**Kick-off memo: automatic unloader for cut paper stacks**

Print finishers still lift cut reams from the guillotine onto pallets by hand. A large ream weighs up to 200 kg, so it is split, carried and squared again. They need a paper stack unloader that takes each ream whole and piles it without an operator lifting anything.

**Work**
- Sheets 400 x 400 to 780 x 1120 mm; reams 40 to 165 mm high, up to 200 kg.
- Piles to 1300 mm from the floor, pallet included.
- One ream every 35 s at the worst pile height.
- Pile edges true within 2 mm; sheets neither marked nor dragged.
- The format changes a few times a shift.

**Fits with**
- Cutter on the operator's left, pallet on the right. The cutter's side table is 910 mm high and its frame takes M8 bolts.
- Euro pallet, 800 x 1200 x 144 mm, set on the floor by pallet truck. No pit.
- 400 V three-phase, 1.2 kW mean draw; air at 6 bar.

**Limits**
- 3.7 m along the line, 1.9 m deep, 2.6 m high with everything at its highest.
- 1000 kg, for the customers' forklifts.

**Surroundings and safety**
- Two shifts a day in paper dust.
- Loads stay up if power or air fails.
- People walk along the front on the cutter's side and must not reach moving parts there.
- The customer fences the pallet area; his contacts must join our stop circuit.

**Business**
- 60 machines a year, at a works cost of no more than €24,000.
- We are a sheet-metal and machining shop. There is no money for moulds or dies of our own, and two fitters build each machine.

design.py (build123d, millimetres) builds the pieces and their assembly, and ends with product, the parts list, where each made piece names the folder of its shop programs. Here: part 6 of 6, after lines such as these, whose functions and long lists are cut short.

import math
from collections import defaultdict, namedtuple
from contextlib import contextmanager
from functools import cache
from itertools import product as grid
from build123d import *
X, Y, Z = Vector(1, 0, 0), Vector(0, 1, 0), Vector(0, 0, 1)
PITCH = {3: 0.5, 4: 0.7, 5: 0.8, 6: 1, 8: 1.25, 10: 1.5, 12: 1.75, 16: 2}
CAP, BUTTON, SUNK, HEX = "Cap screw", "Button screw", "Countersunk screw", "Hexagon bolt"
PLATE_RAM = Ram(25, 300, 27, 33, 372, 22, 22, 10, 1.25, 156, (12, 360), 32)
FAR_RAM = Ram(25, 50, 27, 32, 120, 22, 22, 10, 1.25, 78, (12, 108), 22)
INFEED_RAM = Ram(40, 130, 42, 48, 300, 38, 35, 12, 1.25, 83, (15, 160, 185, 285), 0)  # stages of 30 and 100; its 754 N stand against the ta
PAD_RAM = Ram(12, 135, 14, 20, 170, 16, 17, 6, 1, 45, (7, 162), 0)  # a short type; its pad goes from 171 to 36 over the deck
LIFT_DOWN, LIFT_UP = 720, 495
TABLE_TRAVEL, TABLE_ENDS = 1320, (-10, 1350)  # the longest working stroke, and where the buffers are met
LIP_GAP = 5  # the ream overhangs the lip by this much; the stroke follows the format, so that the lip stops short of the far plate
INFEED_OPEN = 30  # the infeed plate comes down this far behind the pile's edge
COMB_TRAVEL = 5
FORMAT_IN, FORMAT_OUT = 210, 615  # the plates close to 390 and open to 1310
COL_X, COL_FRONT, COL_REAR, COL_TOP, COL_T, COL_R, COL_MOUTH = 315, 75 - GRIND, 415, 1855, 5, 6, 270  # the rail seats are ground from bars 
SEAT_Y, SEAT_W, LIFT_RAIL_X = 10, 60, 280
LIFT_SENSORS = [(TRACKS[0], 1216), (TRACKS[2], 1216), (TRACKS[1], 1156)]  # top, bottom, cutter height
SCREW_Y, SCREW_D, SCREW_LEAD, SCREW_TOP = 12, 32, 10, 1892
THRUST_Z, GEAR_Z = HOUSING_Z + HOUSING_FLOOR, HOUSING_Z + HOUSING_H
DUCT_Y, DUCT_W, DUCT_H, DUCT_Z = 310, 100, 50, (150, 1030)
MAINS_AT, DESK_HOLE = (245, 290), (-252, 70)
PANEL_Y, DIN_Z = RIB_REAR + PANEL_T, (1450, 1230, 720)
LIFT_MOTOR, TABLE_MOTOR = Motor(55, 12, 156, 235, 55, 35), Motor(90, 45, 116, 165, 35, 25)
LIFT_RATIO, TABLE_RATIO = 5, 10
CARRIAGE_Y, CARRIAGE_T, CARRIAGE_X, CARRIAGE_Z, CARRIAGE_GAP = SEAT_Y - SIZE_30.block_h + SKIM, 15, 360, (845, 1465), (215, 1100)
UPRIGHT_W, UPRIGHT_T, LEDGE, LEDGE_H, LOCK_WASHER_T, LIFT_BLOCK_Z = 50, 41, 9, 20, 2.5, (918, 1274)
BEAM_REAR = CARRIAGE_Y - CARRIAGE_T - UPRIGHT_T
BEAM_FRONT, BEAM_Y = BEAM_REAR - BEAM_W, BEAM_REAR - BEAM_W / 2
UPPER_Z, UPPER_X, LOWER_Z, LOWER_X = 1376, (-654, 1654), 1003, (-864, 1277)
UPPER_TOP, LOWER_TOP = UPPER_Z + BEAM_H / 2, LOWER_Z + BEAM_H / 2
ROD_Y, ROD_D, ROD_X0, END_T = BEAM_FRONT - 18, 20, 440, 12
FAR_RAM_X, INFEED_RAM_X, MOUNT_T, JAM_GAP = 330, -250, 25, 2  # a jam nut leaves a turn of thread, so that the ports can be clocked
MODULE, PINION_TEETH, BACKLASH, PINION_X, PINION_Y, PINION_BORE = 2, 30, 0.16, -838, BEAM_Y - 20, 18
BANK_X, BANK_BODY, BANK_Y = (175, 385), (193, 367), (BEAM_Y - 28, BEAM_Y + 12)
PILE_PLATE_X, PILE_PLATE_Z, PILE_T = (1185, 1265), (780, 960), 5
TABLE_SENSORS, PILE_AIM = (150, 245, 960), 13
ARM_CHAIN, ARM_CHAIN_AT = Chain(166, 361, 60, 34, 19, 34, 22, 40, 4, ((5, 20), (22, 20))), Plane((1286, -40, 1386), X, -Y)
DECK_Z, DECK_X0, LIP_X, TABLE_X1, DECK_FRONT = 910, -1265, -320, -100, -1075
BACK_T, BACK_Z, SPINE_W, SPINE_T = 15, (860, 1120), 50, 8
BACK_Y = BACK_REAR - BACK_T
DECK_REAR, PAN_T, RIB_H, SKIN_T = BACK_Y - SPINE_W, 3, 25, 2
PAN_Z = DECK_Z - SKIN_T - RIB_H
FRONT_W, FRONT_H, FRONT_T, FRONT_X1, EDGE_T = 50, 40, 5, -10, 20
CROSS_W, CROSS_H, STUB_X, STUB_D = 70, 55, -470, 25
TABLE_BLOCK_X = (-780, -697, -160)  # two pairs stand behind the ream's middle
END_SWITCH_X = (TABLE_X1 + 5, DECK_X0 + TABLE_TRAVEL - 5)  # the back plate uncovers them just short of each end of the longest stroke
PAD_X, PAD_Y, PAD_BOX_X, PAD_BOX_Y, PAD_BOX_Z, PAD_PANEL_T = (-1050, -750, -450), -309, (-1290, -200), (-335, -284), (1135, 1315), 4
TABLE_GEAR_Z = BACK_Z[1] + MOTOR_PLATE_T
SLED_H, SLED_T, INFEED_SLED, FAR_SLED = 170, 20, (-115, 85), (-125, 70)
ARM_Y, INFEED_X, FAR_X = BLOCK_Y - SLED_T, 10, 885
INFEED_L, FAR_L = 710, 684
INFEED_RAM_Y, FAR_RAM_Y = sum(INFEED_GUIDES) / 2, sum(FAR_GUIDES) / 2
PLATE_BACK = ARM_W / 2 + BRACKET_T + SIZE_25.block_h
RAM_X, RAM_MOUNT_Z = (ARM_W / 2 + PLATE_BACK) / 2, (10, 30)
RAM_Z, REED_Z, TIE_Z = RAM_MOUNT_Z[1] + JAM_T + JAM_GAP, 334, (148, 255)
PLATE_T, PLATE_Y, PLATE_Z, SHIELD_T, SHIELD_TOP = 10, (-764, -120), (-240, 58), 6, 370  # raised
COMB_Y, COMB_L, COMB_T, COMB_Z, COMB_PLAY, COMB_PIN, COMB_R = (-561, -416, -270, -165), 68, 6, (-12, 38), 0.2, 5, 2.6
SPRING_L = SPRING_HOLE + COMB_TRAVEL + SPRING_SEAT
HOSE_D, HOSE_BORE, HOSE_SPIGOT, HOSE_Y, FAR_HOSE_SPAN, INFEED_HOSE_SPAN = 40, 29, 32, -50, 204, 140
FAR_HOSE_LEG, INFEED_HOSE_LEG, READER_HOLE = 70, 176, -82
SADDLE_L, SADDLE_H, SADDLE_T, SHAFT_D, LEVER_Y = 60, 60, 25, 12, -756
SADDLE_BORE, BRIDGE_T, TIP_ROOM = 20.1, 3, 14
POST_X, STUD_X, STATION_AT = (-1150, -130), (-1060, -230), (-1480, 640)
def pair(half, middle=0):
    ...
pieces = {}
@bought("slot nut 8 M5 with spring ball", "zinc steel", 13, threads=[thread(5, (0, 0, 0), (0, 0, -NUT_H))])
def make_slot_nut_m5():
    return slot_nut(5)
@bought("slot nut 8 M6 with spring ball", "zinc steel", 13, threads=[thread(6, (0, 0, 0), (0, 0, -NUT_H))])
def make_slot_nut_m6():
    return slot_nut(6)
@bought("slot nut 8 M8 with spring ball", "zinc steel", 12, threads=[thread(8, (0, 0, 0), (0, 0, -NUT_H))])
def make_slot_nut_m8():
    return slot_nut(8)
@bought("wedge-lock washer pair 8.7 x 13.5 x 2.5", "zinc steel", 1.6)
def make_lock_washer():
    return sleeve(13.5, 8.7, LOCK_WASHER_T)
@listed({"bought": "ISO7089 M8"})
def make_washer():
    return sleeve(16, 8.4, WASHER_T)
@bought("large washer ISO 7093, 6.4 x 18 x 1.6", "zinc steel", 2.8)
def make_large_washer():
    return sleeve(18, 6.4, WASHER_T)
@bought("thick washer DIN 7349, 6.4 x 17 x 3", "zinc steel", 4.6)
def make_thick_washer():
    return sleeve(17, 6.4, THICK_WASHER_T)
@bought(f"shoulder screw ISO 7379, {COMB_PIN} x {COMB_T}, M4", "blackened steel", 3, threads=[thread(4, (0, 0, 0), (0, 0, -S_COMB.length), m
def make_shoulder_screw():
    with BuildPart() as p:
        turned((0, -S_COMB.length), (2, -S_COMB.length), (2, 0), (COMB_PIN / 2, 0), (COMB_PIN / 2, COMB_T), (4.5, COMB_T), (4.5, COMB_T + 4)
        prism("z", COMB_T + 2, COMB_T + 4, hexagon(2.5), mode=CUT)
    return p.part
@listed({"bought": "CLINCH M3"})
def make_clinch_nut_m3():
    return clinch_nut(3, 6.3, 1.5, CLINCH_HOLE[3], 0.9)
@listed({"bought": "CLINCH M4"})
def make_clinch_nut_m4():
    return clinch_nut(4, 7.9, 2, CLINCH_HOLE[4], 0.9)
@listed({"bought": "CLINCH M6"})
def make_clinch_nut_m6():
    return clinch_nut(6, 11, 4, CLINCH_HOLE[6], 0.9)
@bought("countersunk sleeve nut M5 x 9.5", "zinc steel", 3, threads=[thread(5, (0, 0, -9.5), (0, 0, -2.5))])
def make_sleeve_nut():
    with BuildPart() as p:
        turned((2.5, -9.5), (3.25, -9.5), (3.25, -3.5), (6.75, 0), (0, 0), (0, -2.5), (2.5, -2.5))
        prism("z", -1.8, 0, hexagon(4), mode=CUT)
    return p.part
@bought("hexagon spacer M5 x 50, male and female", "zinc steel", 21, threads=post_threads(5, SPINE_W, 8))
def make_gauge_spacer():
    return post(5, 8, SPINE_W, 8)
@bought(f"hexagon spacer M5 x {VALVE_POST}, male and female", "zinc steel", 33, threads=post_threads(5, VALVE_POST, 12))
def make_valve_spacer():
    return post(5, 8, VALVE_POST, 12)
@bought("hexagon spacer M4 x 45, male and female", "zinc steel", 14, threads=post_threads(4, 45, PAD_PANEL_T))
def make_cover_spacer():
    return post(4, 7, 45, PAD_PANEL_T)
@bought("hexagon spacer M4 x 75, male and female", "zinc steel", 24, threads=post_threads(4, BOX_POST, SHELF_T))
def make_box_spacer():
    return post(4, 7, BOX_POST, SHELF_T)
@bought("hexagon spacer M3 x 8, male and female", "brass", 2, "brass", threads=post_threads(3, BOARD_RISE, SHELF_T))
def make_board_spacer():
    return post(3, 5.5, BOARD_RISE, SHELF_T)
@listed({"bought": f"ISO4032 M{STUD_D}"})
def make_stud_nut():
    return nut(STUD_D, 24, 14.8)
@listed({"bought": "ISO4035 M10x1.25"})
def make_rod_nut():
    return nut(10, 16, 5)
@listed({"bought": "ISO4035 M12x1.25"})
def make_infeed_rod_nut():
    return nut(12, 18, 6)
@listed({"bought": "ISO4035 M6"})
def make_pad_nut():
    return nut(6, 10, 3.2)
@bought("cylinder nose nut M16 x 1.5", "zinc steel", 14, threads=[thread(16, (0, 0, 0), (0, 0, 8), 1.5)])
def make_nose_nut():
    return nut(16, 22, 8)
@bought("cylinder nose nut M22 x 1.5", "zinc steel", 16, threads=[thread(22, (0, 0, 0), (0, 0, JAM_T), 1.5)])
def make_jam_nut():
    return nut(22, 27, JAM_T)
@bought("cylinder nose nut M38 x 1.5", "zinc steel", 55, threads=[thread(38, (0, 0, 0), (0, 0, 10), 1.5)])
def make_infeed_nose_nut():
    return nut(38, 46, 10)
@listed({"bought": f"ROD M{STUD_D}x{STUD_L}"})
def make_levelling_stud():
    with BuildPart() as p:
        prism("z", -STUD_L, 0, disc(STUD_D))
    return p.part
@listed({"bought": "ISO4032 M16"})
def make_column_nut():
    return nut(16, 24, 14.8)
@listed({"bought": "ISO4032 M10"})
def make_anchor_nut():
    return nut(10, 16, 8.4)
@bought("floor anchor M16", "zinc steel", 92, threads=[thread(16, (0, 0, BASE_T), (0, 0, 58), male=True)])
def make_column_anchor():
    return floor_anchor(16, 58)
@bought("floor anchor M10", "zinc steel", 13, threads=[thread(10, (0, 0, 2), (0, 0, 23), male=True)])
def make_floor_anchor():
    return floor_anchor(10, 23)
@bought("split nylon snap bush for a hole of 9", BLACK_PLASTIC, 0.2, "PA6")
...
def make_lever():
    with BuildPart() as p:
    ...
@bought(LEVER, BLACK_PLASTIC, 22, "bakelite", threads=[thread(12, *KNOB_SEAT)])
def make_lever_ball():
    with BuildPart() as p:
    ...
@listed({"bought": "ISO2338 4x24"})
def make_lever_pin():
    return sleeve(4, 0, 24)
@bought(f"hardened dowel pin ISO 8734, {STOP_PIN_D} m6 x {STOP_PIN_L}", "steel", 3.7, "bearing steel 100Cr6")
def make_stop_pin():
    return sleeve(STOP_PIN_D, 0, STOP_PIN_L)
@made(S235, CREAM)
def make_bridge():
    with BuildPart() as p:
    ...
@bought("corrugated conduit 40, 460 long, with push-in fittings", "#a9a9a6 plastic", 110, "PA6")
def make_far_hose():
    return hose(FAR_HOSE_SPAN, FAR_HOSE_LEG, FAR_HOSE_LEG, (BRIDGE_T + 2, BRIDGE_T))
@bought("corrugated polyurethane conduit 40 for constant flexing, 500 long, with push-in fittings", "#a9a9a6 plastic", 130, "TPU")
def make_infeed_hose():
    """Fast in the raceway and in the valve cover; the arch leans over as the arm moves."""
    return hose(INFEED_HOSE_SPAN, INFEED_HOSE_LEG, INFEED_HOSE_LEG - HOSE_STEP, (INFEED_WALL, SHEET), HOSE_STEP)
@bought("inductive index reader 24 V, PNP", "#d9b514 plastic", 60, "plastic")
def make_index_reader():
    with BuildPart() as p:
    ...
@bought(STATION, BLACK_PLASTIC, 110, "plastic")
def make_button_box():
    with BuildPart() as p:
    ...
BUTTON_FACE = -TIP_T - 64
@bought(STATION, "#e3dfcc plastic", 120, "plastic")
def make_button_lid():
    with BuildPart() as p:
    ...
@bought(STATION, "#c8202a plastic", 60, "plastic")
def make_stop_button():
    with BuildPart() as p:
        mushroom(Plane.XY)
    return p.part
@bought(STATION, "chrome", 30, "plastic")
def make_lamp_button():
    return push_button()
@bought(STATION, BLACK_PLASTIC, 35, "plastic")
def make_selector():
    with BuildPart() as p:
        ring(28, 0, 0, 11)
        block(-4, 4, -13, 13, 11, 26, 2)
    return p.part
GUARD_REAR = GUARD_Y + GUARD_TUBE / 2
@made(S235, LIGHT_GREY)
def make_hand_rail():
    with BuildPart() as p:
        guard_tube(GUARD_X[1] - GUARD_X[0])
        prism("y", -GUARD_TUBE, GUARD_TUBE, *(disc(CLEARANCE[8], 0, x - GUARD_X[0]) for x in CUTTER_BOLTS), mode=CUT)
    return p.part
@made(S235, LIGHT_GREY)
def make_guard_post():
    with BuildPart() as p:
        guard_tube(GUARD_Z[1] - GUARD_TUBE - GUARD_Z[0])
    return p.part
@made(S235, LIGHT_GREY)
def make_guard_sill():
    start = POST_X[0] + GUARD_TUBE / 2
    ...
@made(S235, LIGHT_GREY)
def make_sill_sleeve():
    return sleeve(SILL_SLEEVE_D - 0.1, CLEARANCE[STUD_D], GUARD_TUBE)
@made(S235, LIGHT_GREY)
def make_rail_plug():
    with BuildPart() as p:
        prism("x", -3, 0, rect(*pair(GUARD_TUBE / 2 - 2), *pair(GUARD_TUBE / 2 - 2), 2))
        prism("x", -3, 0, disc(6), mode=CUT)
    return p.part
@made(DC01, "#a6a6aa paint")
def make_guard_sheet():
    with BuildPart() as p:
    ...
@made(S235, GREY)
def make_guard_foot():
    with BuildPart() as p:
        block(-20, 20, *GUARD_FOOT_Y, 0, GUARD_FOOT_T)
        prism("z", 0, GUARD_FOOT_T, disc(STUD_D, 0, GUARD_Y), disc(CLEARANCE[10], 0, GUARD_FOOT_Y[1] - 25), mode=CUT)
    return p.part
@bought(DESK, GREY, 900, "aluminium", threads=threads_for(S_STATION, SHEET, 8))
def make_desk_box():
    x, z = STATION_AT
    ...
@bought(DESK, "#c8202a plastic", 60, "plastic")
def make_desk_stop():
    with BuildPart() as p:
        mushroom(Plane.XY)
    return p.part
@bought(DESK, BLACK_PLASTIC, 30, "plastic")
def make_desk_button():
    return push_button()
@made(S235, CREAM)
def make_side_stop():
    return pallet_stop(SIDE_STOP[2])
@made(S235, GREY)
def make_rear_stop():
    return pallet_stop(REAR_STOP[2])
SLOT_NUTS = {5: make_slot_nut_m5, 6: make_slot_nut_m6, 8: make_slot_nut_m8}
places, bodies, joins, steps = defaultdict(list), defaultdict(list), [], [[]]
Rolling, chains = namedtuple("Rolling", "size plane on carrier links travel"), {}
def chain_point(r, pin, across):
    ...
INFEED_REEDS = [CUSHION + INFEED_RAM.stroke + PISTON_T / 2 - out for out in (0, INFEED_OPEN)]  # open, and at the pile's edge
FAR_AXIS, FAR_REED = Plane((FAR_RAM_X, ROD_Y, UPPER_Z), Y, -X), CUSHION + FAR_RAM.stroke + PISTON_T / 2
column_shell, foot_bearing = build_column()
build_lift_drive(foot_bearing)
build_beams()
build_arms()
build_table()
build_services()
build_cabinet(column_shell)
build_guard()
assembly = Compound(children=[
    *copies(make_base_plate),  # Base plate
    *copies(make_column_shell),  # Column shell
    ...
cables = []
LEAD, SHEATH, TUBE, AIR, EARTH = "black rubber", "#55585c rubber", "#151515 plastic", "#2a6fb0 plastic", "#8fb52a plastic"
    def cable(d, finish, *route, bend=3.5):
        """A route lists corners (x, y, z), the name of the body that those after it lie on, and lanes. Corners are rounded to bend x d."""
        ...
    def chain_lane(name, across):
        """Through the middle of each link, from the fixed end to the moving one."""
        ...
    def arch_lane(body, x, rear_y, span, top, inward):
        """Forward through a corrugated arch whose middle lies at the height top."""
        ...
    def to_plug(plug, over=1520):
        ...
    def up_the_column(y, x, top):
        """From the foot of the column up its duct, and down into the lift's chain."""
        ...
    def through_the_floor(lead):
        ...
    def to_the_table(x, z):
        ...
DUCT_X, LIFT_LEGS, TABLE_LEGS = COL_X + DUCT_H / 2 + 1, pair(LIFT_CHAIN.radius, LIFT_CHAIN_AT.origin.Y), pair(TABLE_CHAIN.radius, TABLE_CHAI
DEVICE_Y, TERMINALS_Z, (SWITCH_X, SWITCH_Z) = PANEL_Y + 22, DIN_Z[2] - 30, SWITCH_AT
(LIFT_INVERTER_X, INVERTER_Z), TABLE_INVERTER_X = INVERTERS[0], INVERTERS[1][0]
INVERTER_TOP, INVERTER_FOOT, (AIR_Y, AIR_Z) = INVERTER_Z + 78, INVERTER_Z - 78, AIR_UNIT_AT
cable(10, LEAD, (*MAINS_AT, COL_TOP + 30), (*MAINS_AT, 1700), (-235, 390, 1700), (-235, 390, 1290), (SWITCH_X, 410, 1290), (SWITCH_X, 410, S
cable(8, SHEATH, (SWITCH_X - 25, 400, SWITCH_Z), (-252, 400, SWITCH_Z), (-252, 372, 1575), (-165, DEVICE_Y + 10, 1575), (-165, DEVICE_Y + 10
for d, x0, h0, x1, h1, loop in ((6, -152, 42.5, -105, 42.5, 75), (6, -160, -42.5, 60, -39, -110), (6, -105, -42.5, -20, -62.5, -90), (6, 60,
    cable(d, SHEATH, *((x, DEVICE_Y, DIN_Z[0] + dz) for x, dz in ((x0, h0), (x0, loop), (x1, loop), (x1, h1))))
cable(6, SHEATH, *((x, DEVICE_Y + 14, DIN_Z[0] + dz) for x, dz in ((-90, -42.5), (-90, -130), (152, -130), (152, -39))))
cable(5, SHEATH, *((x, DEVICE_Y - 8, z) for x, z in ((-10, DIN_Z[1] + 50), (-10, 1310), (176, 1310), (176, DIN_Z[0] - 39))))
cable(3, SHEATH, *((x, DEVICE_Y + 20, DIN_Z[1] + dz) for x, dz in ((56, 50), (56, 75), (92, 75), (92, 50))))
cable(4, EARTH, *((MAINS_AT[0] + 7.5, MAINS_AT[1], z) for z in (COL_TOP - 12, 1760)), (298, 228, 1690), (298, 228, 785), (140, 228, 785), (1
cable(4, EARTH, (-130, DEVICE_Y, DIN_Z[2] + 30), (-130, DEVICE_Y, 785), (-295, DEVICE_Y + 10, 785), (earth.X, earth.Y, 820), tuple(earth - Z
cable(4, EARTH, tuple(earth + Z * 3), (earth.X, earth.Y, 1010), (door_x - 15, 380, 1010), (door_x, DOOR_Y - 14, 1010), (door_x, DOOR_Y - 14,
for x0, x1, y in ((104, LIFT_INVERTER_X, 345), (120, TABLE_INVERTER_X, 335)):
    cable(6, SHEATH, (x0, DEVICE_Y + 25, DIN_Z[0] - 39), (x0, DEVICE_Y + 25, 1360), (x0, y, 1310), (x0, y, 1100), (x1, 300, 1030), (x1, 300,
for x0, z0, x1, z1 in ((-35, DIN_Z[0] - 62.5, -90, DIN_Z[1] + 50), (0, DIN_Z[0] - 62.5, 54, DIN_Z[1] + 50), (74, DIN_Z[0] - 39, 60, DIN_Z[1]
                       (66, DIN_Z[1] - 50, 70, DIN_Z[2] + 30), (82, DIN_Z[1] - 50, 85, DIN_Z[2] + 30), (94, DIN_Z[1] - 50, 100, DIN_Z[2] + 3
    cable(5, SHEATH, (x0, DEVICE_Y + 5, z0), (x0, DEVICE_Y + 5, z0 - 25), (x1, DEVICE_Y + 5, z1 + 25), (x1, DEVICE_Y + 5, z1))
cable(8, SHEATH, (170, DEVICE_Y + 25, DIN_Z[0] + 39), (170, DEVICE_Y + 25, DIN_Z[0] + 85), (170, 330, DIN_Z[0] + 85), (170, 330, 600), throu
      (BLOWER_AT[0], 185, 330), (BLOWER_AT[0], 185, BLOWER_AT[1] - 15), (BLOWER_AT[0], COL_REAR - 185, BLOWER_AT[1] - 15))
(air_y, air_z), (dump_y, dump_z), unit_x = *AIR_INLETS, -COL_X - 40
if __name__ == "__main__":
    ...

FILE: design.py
    cable(5, SHEATH, (70, DEVICE_Y, TERMINALS_Z), (70, DEVICE_Y, 600), through_the_floor("dump"), (60, dump_y, dump_z), (unit_x, dump_y, dump_z), (unit_x, AIR_Y + 25, dump_z + 10), (unit_x, AIR_Y + 25, AIR_Z + 45))
    cable(8, AIR, (unit_x, AIR_Y - 100, AIR_Z + 20), (unit_x, AIR_Y - 52, AIR_Z + 20))  # from the hall
    for d, start, y in ((9, [(LIFT_INVERTER_X, 320, INVERTER_FOOT), (LIFT_INVERTER_X, 320, 770), (-270, 320, 770), (-270, 320, 1660)], 182), (6, [(-150, DEVICE_Y + 20, DIN_Z[1] + 50), (-150, DEVICE_Y + 20, 1310), (-255, 260, 1310), (-255, 260, 1640)], 198)):
        cable(d, LEAD, *start, (245, y, start[-1][2]), (245, y, COL_TOP + 35), (140, y, 1975), (98, y, 1975))
    cable(6, SHEATH, (-140, DEVICE_Y, TERMINALS_Z), (-140, DEVICE_Y, 620), through_the_floor("desk"), (DESK_HOLE[0], 150, 350), (DESK_HOLE[0], 150, DESK_HOLE[1]), (DESK_HOLE[0], 460, DESK_HOLE[1]), (DESK_HOLE[0], 460, 3),
          (STATION_AT[0], 460, 3), (STATION_AT[0], GUARD_REAR - 25, 3), (STATION_AT[0], GUARD_REAR - 25, STATION_AT[1] - 100), (STATION_AT[0], GUARD_REAR - 42, STATION_AT[1] - 70))

    # To the table: air, motor with brake, encoder. The hose is clamped on both stubs and all are tied to the chains' combs; clamps and ties are left off
    outlet, hose_y = (BLOWER_ON * Pos(BLOWER_OUT)).position, DUCT_Y - 12
    cable(25, "#8a6248 plastic", tuple(outlet), tuple(outlet + X * 45), (215, hose_y, 90), (DUCT_X, hose_y, 90), *up_the_column(hose_y, 490, 1120), *to_the_table(490, 1165),
          (-370, TABLE_LEGS[0], 1165), (STUB_X, BACK_Y - SPINE_W / 2, 1165), (STUB_X, BACK_Y - SPINE_W / 2, DECK_Z + 40), bend=3.2)
    for d, start, y, x, z, end in ((9, [(TABLE_INVERTER_X, 320, INVERTER_FOOT), (TABLE_INVERTER_X, 320, 600), through_the_floor("motor"), (215, 272, 300), (215, 272, 110)], 272, 464, 1132, -112),
                                   (6, [(110, DEVICE_Y, TERMINALS_Z), (110, DEVICE_Y, 600), through_the_floor("encoder"), (230, 281, 300), (230, 281, 120)], 281, 451, 1144, -123)):
        cable(d, LEAD, *start, (DUCT_X, y, start[-1][2]), *up_the_column(y, x, 1085), *to_the_table(x, z), (-500, TABLE_LEGS[0], z), (-580, end, 1195), (-623, end, 1195))
    gap_y, nook_z, (edge_y, edge_z) = BACK_Y - SPINE_W / 2, PAN_Z - PAN_T - 4, (DECK_FRONT - FRONT_W / 2, DECK_Z - EDGE_T - FRONT_H - 8)
    cable(5, SHEATH, (90, DEVICE_Y, TERMINALS_Z), (90, DEVICE_Y, 600), through_the_floor("edge"), (245, 265, 300), (245, 265, 100), (DUCT_X, 265, 100), *up_the_column(265, 473, 1095), *to_the_table(473, 1150),
          (-300, TABLE_LEGS[0], 1150), (-300, gap_y, 1150), (TABLE_X1 + 8, gap_y, 1150), (TABLE_X1 + 8, gap_y, 950), (TABLE_X1 + 8, DECK_REAR - 4, nook_z), (DECK_X0 + 20, DECK_REAR - 4, nook_z),
          (DECK_X0 + 20, DECK_FRONT + 50, nook_z), (DECK_X0 + 20, DECK_FRONT + 15, edge_z), (DECK_X0 + 20, edge_y + 12.5, edge_z))

    # To the junction box: control cable and air
    cable(8, SHEATH, (125, DEVICE_Y, TERMINALS_Z), (125, DEVICE_Y, 600), through_the_floor("control"), (235, 345, 300), (235, 345, 150), (265, 320, 100), (DUCT_X, 320, 100), *up_the_column(320, 424, 1075), (424, LIFT_LEGS[0], 1520), *to_plug("controller"))
    cable(8, AIR, (unit_x, AIR_Y + 52, air_z), (unit_x, air_y, air_z), (255, air_y, air_z), (255, 344, 100), (DUCT_X, 344, 100), *up_the_column(344, 437, 1065), (437, LIFT_LEGS[0], 1486), (437, -128, 1486), (BANK_BODY[1], -128, 1486))
    cable(5, SHEATH, "lift", (BANK_BODY[1] - 4, -140, 1498), (447, -140, 1498), (447, -40, 1498), *to_plug("valves", 1498))

    # Switches on the lift
    for k, (y, z) in enumerate(LIFT_SENSORS):
        x, slot, lane = -CARRIAGE_X - 10 - 4 * k, 1055.5 + 12.5 * k, 1478 + 5 * k
        cable(4, LEAD, "lift", (-CARRIAGE_X - 35, y, z - 24), (-CARRIAGE_X - 35, y, slot + 25), (-CARRIAGE_X - 14, -10, slot), (-CARRIAGE_X - 14, -77, slot), (x, -75, 1200), (x, -75, lane), (x, -99, lane),
              (455 + 8 * k, -99, lane), (455 + 8 * k, -60, lane), (455 + 8 * k, -20, 1505), *to_plug(k, 1505))
    for k, x in enumerate((*TABLE_SENSORS, PILE_PLATE_X[0] - 32)):
        y, z = -75 + 6 * k, 892 + 6 * k
        start = [(x, BEAM_Y + 6, z), (x, y, z)] if x > 552 else [(x, BEAM_Y + 6, z), (x, -100, z), (480, -100, z), (520, y, z)]
        cable(4, LEAD, "lift", *(start if k < 3 else [(x, BEAM_REAR + 20, z), (x - 60, y, z)]), (552, y, z), (552, y, 1260), (485, 20 + 8 * k, 1400), (485, 20 + 8 * k, 1512), *to_plug(3 + k, 1512))
    for k, x in enumerate(END_SWITCH_X):
        y, z, face = -51 + 6 * k, 880 + 6 * k, BEAM_FRONT - 7
        cable(3, LEAD, "lift", (x, face, LOWER_Z - 10), (x, face, LOWER_Z), (x, -75, LOWER_Z), (x, -75, z + 30), (x + 30, -102, z), (480, -102, z), (520, -82, z), (559, y - 31, z), (559, y - 31, 1260),
              (477, 28 + 8 * k, 1400), (477, 28 + 8 * k, 1516), *to_plug(10 + k, 1516))

    # Reed switches of the cylinders on the beam, and of the hold-downs
    reeds = [(INFEED_AXIS.offset(s).origin, INFEED_RAM) for s in INFEED_REEDS] + [(FAR_AXIS.offset(FAR_REED).origin, FAR_RAM)]
    for k, ((at, c), x) in enumerate(zip(reeds, LEAD_PORTS)):
        low, front, lane = UPPER_Z - c.tube / 2 - 13.5, at.Y - c.cap / 2 - 8, 1512 + 5 * k
        cable(3, LEAD, "lift", (at.X, at.Y, low), (at.X, at.Y, low - 14), (at.X, front, low - 14), (at.X, front, UPPER_Z + 70), (x, BEAM_FRONT - 25, TUBE_Z), (x, BEAM_FRONT + 12, TUBE_Z), (x + 40, -160, lane + 10),
              (400, -160, lane + 10), (430 + 6 * k, -125, 1500), (430 + 6 * k, -60, 1500), (470, 0, 1528), *to_plug(12 + k, 1528))
    reed_x, reed_z, lane = [x - PAD_RAM.tube / 2 - 5 for x in PAD_X], PAD_FLOOR + PAD_REED_Z - 18, 1184
    cable(4, LEAD, "lift", *to_plug(15, 1524)[::-1], (459, 0, 1524), (459, 0, lane), (459, TABLE_LEGS[1], lane), chain_lane("table", lane), "table", (-300, TABLE_LEGS[0], lane), (-392, -230, 1197), (-392, PAD_Y - 16, 1197),
          (reed_x[2] - 20, PAD_Y - 16, 1197), (reed_x[2], PAD_Y, reed_z - 25), (reed_x[2], PAD_Y, reed_z))
    for a, b in zip(reed_x, reed_x[1:]):
        cable(3, LEAD, "table", (a, PAD_Y, reed_z), (a, PAD_Y, reed_z - 20), (a, PAD_Y - 16, reed_z - 45), (b - 30, PAD_Y - 16, reed_z - 45), (b, PAD_Y, reed_z - 20), (b, PAD_Y, reed_z))

    # Air to the cylinders on the beam, and to the hold-downs
    ports = [axis.offset(s).origin + Z * (c.cap / 2 + 14) for axis, c in ((INFEED_AXIS, INFEED_RAM), (FAR_AXIS, FAR_RAM)) for s in c.ports]
    for k, (x, at) in enumerate(zip(TUBE_PORTS, ports)):
        onward = [(x, BANK_Y[0], TUBE_Z)] if x > BANK_BODY[0] else [(x, -152 + 5 * k, TUBE_Z), (BANK_BODY[0], -152 + 5 * k, TUBE_Z)]
        cable(4, TUBE, "lift", tuple(at), (at.X, at.Y, UPPER_TOP), (x, at.Y, TUBE_Z), *onward)

    for k, port in enumerate(PAD_RAM.ports):
        x, z, lane, tip = 447 + 24 * k, PAD_FLOOR + port, 1192 + 8 * k, PAD_RAM.cap / 2 + 14
        cable(4, TUBE, "lift", (BANK_BODY[1], -147 - 6 * k, 1479), (x, -147 - 6 * k, 1479), (x, -10, 1479), (x, -10, lane), (x, TABLE_LEGS[1], lane), chain_lane("table", lane), "table",
              (-300, TABLE_LEGS[0], lane), (-400 - 8 * k, -230, 1204 + 10 * k), (-400 - 8 * k, PAD_Y, 1204 + 10 * k), (-400 - 8 * k, PAD_Y, z), (PAD_X[2] + tip, PAD_Y, z))
        for a, b in zip(PAD_X, PAD_X[1:]):
            cable(4, TUBE, "table", *((cylinder + tip - 6, y, z) for cylinder, y in ((a, PAD_Y - 4), (a, PAD_Y - 19), (b, PAD_Y - 19), (b, PAD_Y - 4))))

    # To the arms: two tubes and the reed switch's lead for each plate, the stop button, the index reader
    def along_arm(at, *corners):
        return [tuple(at.position + c) for c in corners]

    def to_the_plate(side, ram_y, k, dx):
        x, port_y, tied = side * RAM_X, ram_y + ELBOW_Y, PLATE_RAM.tube / 2 + 2.3
        under_ties = [(x, ram_y + tied * (1 if k == 2 else -1), RAM_Z + z) for z in (TIE_Z[0] - 20, TIE_Z[1] + 20)]
        if k == 2:
            return (dx, ram_y + 28, LEAD_Z), (x, ram_y + 28, LEAD_Z), *under_ties, (x, ram_y + 22, RAM_Z + REED_Z - 18)
        z = RAM_Z + PLATE_RAM.ports[k]
        return (dx, ram_y - 30, 60), (dx, ram_y - 30, 110), *([*under_ties, (x, port_y, z - ELBOW_L - 15), (x, port_y, z - ELBOW_L)] if k else [(x, port_y, 110), (x, port_y, z + ELBOW_L)])

    for k, (dx, inward) in enumerate(((-4, -4), (4, -4), (4, 4), (-4, 4))):
        y = VALVE_GLAND[1] - inward
        if k < 2:
            start = ["lift", (BANK_BODY[0], y, 1471 + 6 * k)]
        elif k == 2:
            start = ["lift", *to_plug(7, 1498)[::-1], (463, -40, 1498), (463, -112, 1498), (185, -112, 1498), (155, y, 1498)]
        else:
            start = [(140, DEVICE_Y, TERMINALS_Z), (140, DEVICE_Y, 600), through_the_floor("stop"), (270, 332, 300), (270, 332, 110), (DUCT_X, 332, 110), *up_the_column(332, 411, 1055), (411, LIFT_LEGS[0], 1300), (422, -25, 1400), (422, -25, 1498), (422, -105, 1498), (190, -105, 1504), (150, y, 1504)]
        ahead = to_the_plate(1, INFEED_RAM_Y, k, dx) if k < 3 else ((0, -INFEED_L + 40, 56), (0, -INFEED_L - 40, 56), (0, -INFEED_L + BUTTON_FACE + 3, 46))
        arch = arch_lane("lift", INFEED_X + dx, VALVE_GLAND[1], INFEED_HOSE_SPAN, UPPER_Z + RACEWAY_TOP + INFEED_HOSE_LEG, inward)
        cable(4 + (k == 3), (TUBE, TUBE, LEAD, SHEATH)[k], *start, (INFEED_X + dx, y, start[-1][2]), arch[:3], [("infeed arm", *spot[1:]) for spot in arch[4:]], "infeed arm",
              *along_arm(INFEED_AT, (dx, HOSE_Y + inward, ahead[0][2]), *ahead))
    for k, (dx, inward) in enumerate(((4, -9), (-4, -3), (-4, 3), (4, 8))):
        rear_y, x = ARM_Y + HOSE_Y + FAR_HOSE_SPAN, 455 + 8 * k
        y, (low, high) = rear_y - inward, pair(ARM_CHAIN.radius, ARM_CHAIN_AT.origin.Z)
        start = [(BANK_BODY[1], -135 - 6 * k, 1472), (x - 30, -135 - 6 * k, 1472), (x, -135 - 6 * k, 1492), (x, -35, 1492)] if k < 2 else [*to_plug(6 + k, 1525)[::-1], (x, -35, 1525)]
        ahead = to_the_plate(-1, FAR_RAM_Y, k, dx) if k < 3 else ((dx, READER_HOLE, LEAD_Z), (88, READER_HOLE, LEAD_Z), (88, 10, 30), (88, 10, -13))
        cable(4, (TUBE, LEAD)[k > 1], "lift", *start, (x, -35, low), (1000, y, low), chain_lane("arm", y), "far arm", (FAR_X + dx, y, high), arch_lane("far arm", FAR_X + dx, rear_y, FAR_HOSE_SPAN, UPPER_Z + SLED_H / 2 + BRIDGE_T + FAR_HOSE_LEG, inward),
              *along_arm(FAR_AT, (dx, HOSE_Y + inward, ahead[0][2]), *ahead))


    def slide(name, on, moves, at, axis, low, high, **more):
        return {"name": name, "type": "slide", "on": on, "moves": moves, "at": list(at), "axis": list(axis), "range": [low, high], **more}

    def hinge(name, on, at, axis):
        return {"name": name, "type": "hinge", "on": on, "moves": name, "at": list(at), "axis": list(axis)}

    def stops(joint, low, high, first, second=None):
        return [{"joint": joint, "at": low, "between": first}, {"joint": joint, "at": high, "between": second or first}]

    def air_drive(joint, name, copy, c):
        force = round(0.6 * math.pi * (c.bore ** 2 - c.rod ** 2) / 4)  # at 6 bar, drawing in
        return {"joint": joint, "by": [f"{name} cylinder-{copy}", f"{name} piston-{copy}"], "rated": force, "peak": round(0.6 * math.pi * c.bore ** 2 / 4), "speed": 250}

    def chain_turns(r, travel=0):
        headings = chain_headings(r.size, travel)
        return [b - a for a, b in zip([0, *headings], headings)]

    def chain_joints(r):
        most = max(math.ceil(max(chain_turns(r))) + 4, 27)
        return [{"name": link, "type": "hinge", "on": before, "moves": link, "at": chain_point(r, pin, r.size.wide / 2), "axis": list(r.plane.z_dir), "range": [-4 - turn, most - turn], "limp": True}
                for before, link, pin, turn in zip([r.on, *r.links], r.links, chain_pins(r.size), chain_turns(r))]

    def cycle(*moves):
        pose, frames = defaultdict(float), []
        for move, seconds in moves:
            start = {joint: pose[joint] for joint in move}
            count = max([1, *(math.ceil(abs(move[joint] - start[joint]) / 110) for joint in ("lift", "table") if joint in move)])
            for k in range(1, count + 1):
                pose.update({joint: start[joint] + (move[joint] - start[joint]) * k / count for joint in move})
                turns = {link: now - drawn for r in chains.values() for link, now, drawn in zip(r.links[1:-2], chain_turns(r, r.travel(pose))[1:], chain_turns(r)[1:])}
                frames.append({"move": {joint: round(value, 3) for joint, value in ({joint: pose[joint] for joint in move} | turns).items()}, "seconds": round(seconds / count, 3), "steady": count > 1})
        return frames

    lift_worm, table_worm = LIFT_DRIVE_AT * motor_axis(LIFT_MOTOR).location, TABLE_DRIVE_AT * motor_axis(TABLE_MOTOR).location
    pads = [f"pad {k + 1}" for k in range(len(PAD_X))]
    combs, on_deck = [f"comb {k + 1}" for k in range(len(COMB_Y))], DECK_Z - (UPPER_Z + PLATE_Z[0] - PLATE_RAM.stroke + COMB_Z[0]) - COMB_TRAVEL
    spring_feet = [(INFEED_AT * Pos(0, 0, -PLATE_RAM.stroke) * at * SPRING_AT).position for at in COMBS]
    product = {
        "name": "Paper stack unloader",
        "yearly": 60,

        "pieces": pieces,
        "bodies": dict(bodies),
        "joins": joins,
        "joints": [
            slide("lift", "column", "lift", (0, SEAT_Y, sum(LIFT_BLOCK_Z) / 2), Z, -LIFT_DOWN, LIFT_UP),
            hinge("lift output", "column", (0, SCREW_Y, THRUST_Z), Z),
            hinge("lift rotor", "column", lift_worm.position, Y),
            slide("table", "lift", "table", (sum(TABLE_BLOCK_X) / 3, BEAM_FRONT, LOWER_Z), X, *TABLE_ENDS, after={"infeed plate": PLATE_RAM.stroke}),  # it also draws back with that plate riding on the deck
            hinge("table output", "table", (PINION_X, PINION_Y, TABLE_GEAR_Z), Z),
            hinge("table rotor", "table", table_worm.position, X),
            *(slide(pad, "table", pad, (x, PAD_Y, PAD_FLOOR), Z, -PAD_RAM.stroke, 0) for pad, x in zip(pads, PAD_X)),
            slide("infeed arm", "lift", "infeed arm", (INFEED_X, INFEED_AXIS.origin.Y, UPPER_Z), X, -INFEED_OPEN, INFEED_RAM.stroke - INFEED_OPEN),
            slide("infeed plate", "infeed arm", "infeed plate", (INFEED_X + RAM_X, ARM_Y + INFEED_RAM_Y, UPPER_Z), Z, 0, PLATE_RAM.stroke),
            *(slide(comb, "infeed plate", comb, at, Z, 0, COMB_TRAVEL) for comb, at in zip(combs, spring_feet)),
            slide("far arm", "lift", "push rod", (FAR_RAM_X, ROD_Y, UPPER_Z), X, 0, FAR_RAM.stroke, after={"format": 0}),
            slide("format", "push rod", "far arm", (FAR_X, ROD_Y, UPPER_Z), X, -FORMAT_IN, FORMAT_OUT, after={"clamp": 90, "far arm": 0}, holds_by=["Clamp shaft-1", "Push rod-1"]),
            {"name": "clamp", "type": "screw", "on": "far arm", "moves": "lever", "at": [FAR_X, ARM_Y, UPPER_Z], "axis": [0, -1, 0], "pitch": PITCH[SHAFT_D], "range": [0, 90]},  # a quarter turn frees the rod
            slide("far plate", "far arm", "far plate", (FAR_X - RAM_X, ARM_Y + FAR_RAM_Y, UPPER_Z), Z, -PLATE_RAM.stroke, 0),
            *(joint for r in chains.values() for joint in chain_joints(r)),
        ],
        "loops": [{"between": [r.links[-1], r.carrier], "at": chain_point(r, chain_pins(r.size)[-1], r.size.wide / 2), "axis": list(r.plane.z_dir)} for r in chains.values()],
        "stops": [
            *stops("lift", -LIFT_DOWN, LIFT_UP, ["Safety nut-1", "Foot buffer-1"], ["Carriage plate-1", "Head buffer-1"]),
            *stops("table", *TABLE_ENDS, ["Stop dog-1", "Table buffer-1"], ["Motor seat-1", "Table buffer-2"]),
            *(s for k, pad in enumerate(pads) for s in stops(pad, -PAD_RAM.stroke, 0, [f"Pad piston-{k + 1}", f"Pad cylinder-{k + 1}"])),
            *stops("infeed arm", -INFEED_OPEN, INFEED_RAM.stroke - INFEED_OPEN, ["Infeed piston-1", "Infeed cylinder-1"]),
            *stops("infeed plate", 0, PLATE_RAM.stroke, ["Plate piston-1", "Plate cylinder-1"]),
            *(s for k, comb in enumerate(combs) for s in stops(comb, 0, COMB_TRAVEL, [f"Comb-{k + 1}", f"Shoulder screw-{2 * k + 1}"], [f"Comb-{k + 1}", "Infeed plate-1"])),
            {"joint": "clamp", "at": 90, "between": ["Stop pin-2", "Stop pin-1"]},
            *stops("far arm", 0, FAR_RAM.stroke, ["Far piston-1", "Far cylinder-1"]),
            *stops("format", -FORMAT_IN, FORMAT_OUT, ["Rod saddle-1", f"{CAP} M8x12-1"], ["Rod saddle-1", f"{CAP} M8x12-2"]),
            *stops("far plate", -PLATE_RAM.stroke, 0, ["Plate piston-2", "Plate cylinder-2"]),
        ],
        "springs": [{"copy": f"Comb spring-{k + 1}", "from": [comb, list(at)], "to": ["infeed plate", list(at + Z * SPRING_L)]} for k, (comb, at) in enumerate(zip(combs, spring_feet))],
        "slings": [["Infeed hose-1", "infeed arm", "lift"]],
        "couples": [
            {"follows": "lift output", "drive": "lift", "ratio": -360 / SCREW_LEAD, "between": ["Ball screw-1", "Ball nut-1"], "unit": True},
            {"follows": "lift rotor", "drive": "lift output", "ratio": LIFT_RATIO, "between": ["Lift rotor-1", "Lift worm wheel-1"], "unit": True},
            {"follows": "table output", "drive": "table", "ratio": 360 / (TOOTH * PINION_TEETH), "between": ["Pinion-1", "Rack-1"]},
            {"follows": "table rotor", "drive": "table output", "ratio": TABLE_RATIO, "between": ["Table rotor-1", "Table worm wheel-1"], "unit": True},
        ],
        "drives": [
            # 2.56 Nm x 5 x 0.85 on a lead of 10 at 0.9; 560 rpm at the screw
            {"joint": "lift", "by": ["Lift stator-1", "Lift rotor-1"], "rated": 6100, "peak": 9200, "speed": 93, "brake": True},
            # 1.7 Nm x 10 x 0.78 on a pitch radius of 30; 140 rpm at the pinion
            {"joint": "table", "by": ["Table stator-1", "Table rotor-1"], "rated": 440, "peak": 660, "speed": 440, "brake": True},
            air_drive("infeed arm", "Infeed", 1, INFEED_RAM), air_drive("far arm", "Far", 1, FAR_RAM),
            air_drive("infeed plate", "Plate", 1, PLATE_RAM), air_drive("far plate", "Plate", 2, PLATE_RAM),
            *(air_drive(pad, "Pad", k + 1, PAD_RAM) for k, pad in enumerate(pads)),
        ],
        "tools": [{"on": "Deck skin-1", "at": [-690, -660, DECK_Z], "payload_kg": 200}],
        "cables": cables,
        "order": steps[0],
        "show": cycle(
            ({"format": 0, "infeed plate": PLATE_RAM.stroke, "infeed arm": -INFEED_OPEN, "far arm": FAR_RAM.stroke, **{pad: -80 for pad in pads}}, 0.7),  # the ream is held down, the way is opened
            ({"table": FAR_X - PLATE_BACK - PLATE_T - LIP_GAP - TABLE_X1, "lift": -150}, 1.1),  # over the pallet
            ({"lift": -620}, 1.0),  # down to the pile
            ({"infeed plate": on_deck + COMB_TRAVEL + 0.2, "far plate": -PLATE_RAM.stroke, **{pad: 0 for pad in pads}}, 0.4),  # the plates drop on both sides of the ream
            ({"infeed plate": on_deck + 0.2, **{comb: COMB_TRAVEL for comb in combs}}, 0.1),  # the combs settle on the deck
            ({"infeed arm": 0, "far arm": 0}, 0.4),  # the ream is squared over the pile while it still floats
            ({"table": 0}, 1.0),  # the table is drawn from under it
            ({"infeed arm": -INFEED_OPEN, "far arm": FAR_RAM.stroke, **{comb: 0 for comb in combs}}, 0.3),  # the plates let go
            ({"lift": 0, "far plate": 0, "infeed plate": 0, "infeed arm": 0, "far arm": 0}, 1.2),
        ),
        "carries": [{"on": ["Deck skin-1"], "newtons": 1962}],
        "stands": False,
        # The hand rail's far end is also bolted to the cutter's side table, which isn't drawn
        "mounted": ["Base plate-1", "Side stop-1", "Rear stop-1", *(f"{name}-{k + 1}" for name in ("Guard foot", "Column anchor", "Floor anchor") for k in range(len(places[name])))],
        "spec": {"grams": 900000, "size": [3280, 1580, 2010], "volts": 400, "watts": 1200,
                 "loads": [{"on": "Infeed plate-1", "newtons": 440, "way": [-1, 0, 0], "at": [INFEED_X + PLATE_BACK + PLATE_T, -660, DECK_Z]}]},  # stripping, at the table's rated force
    }
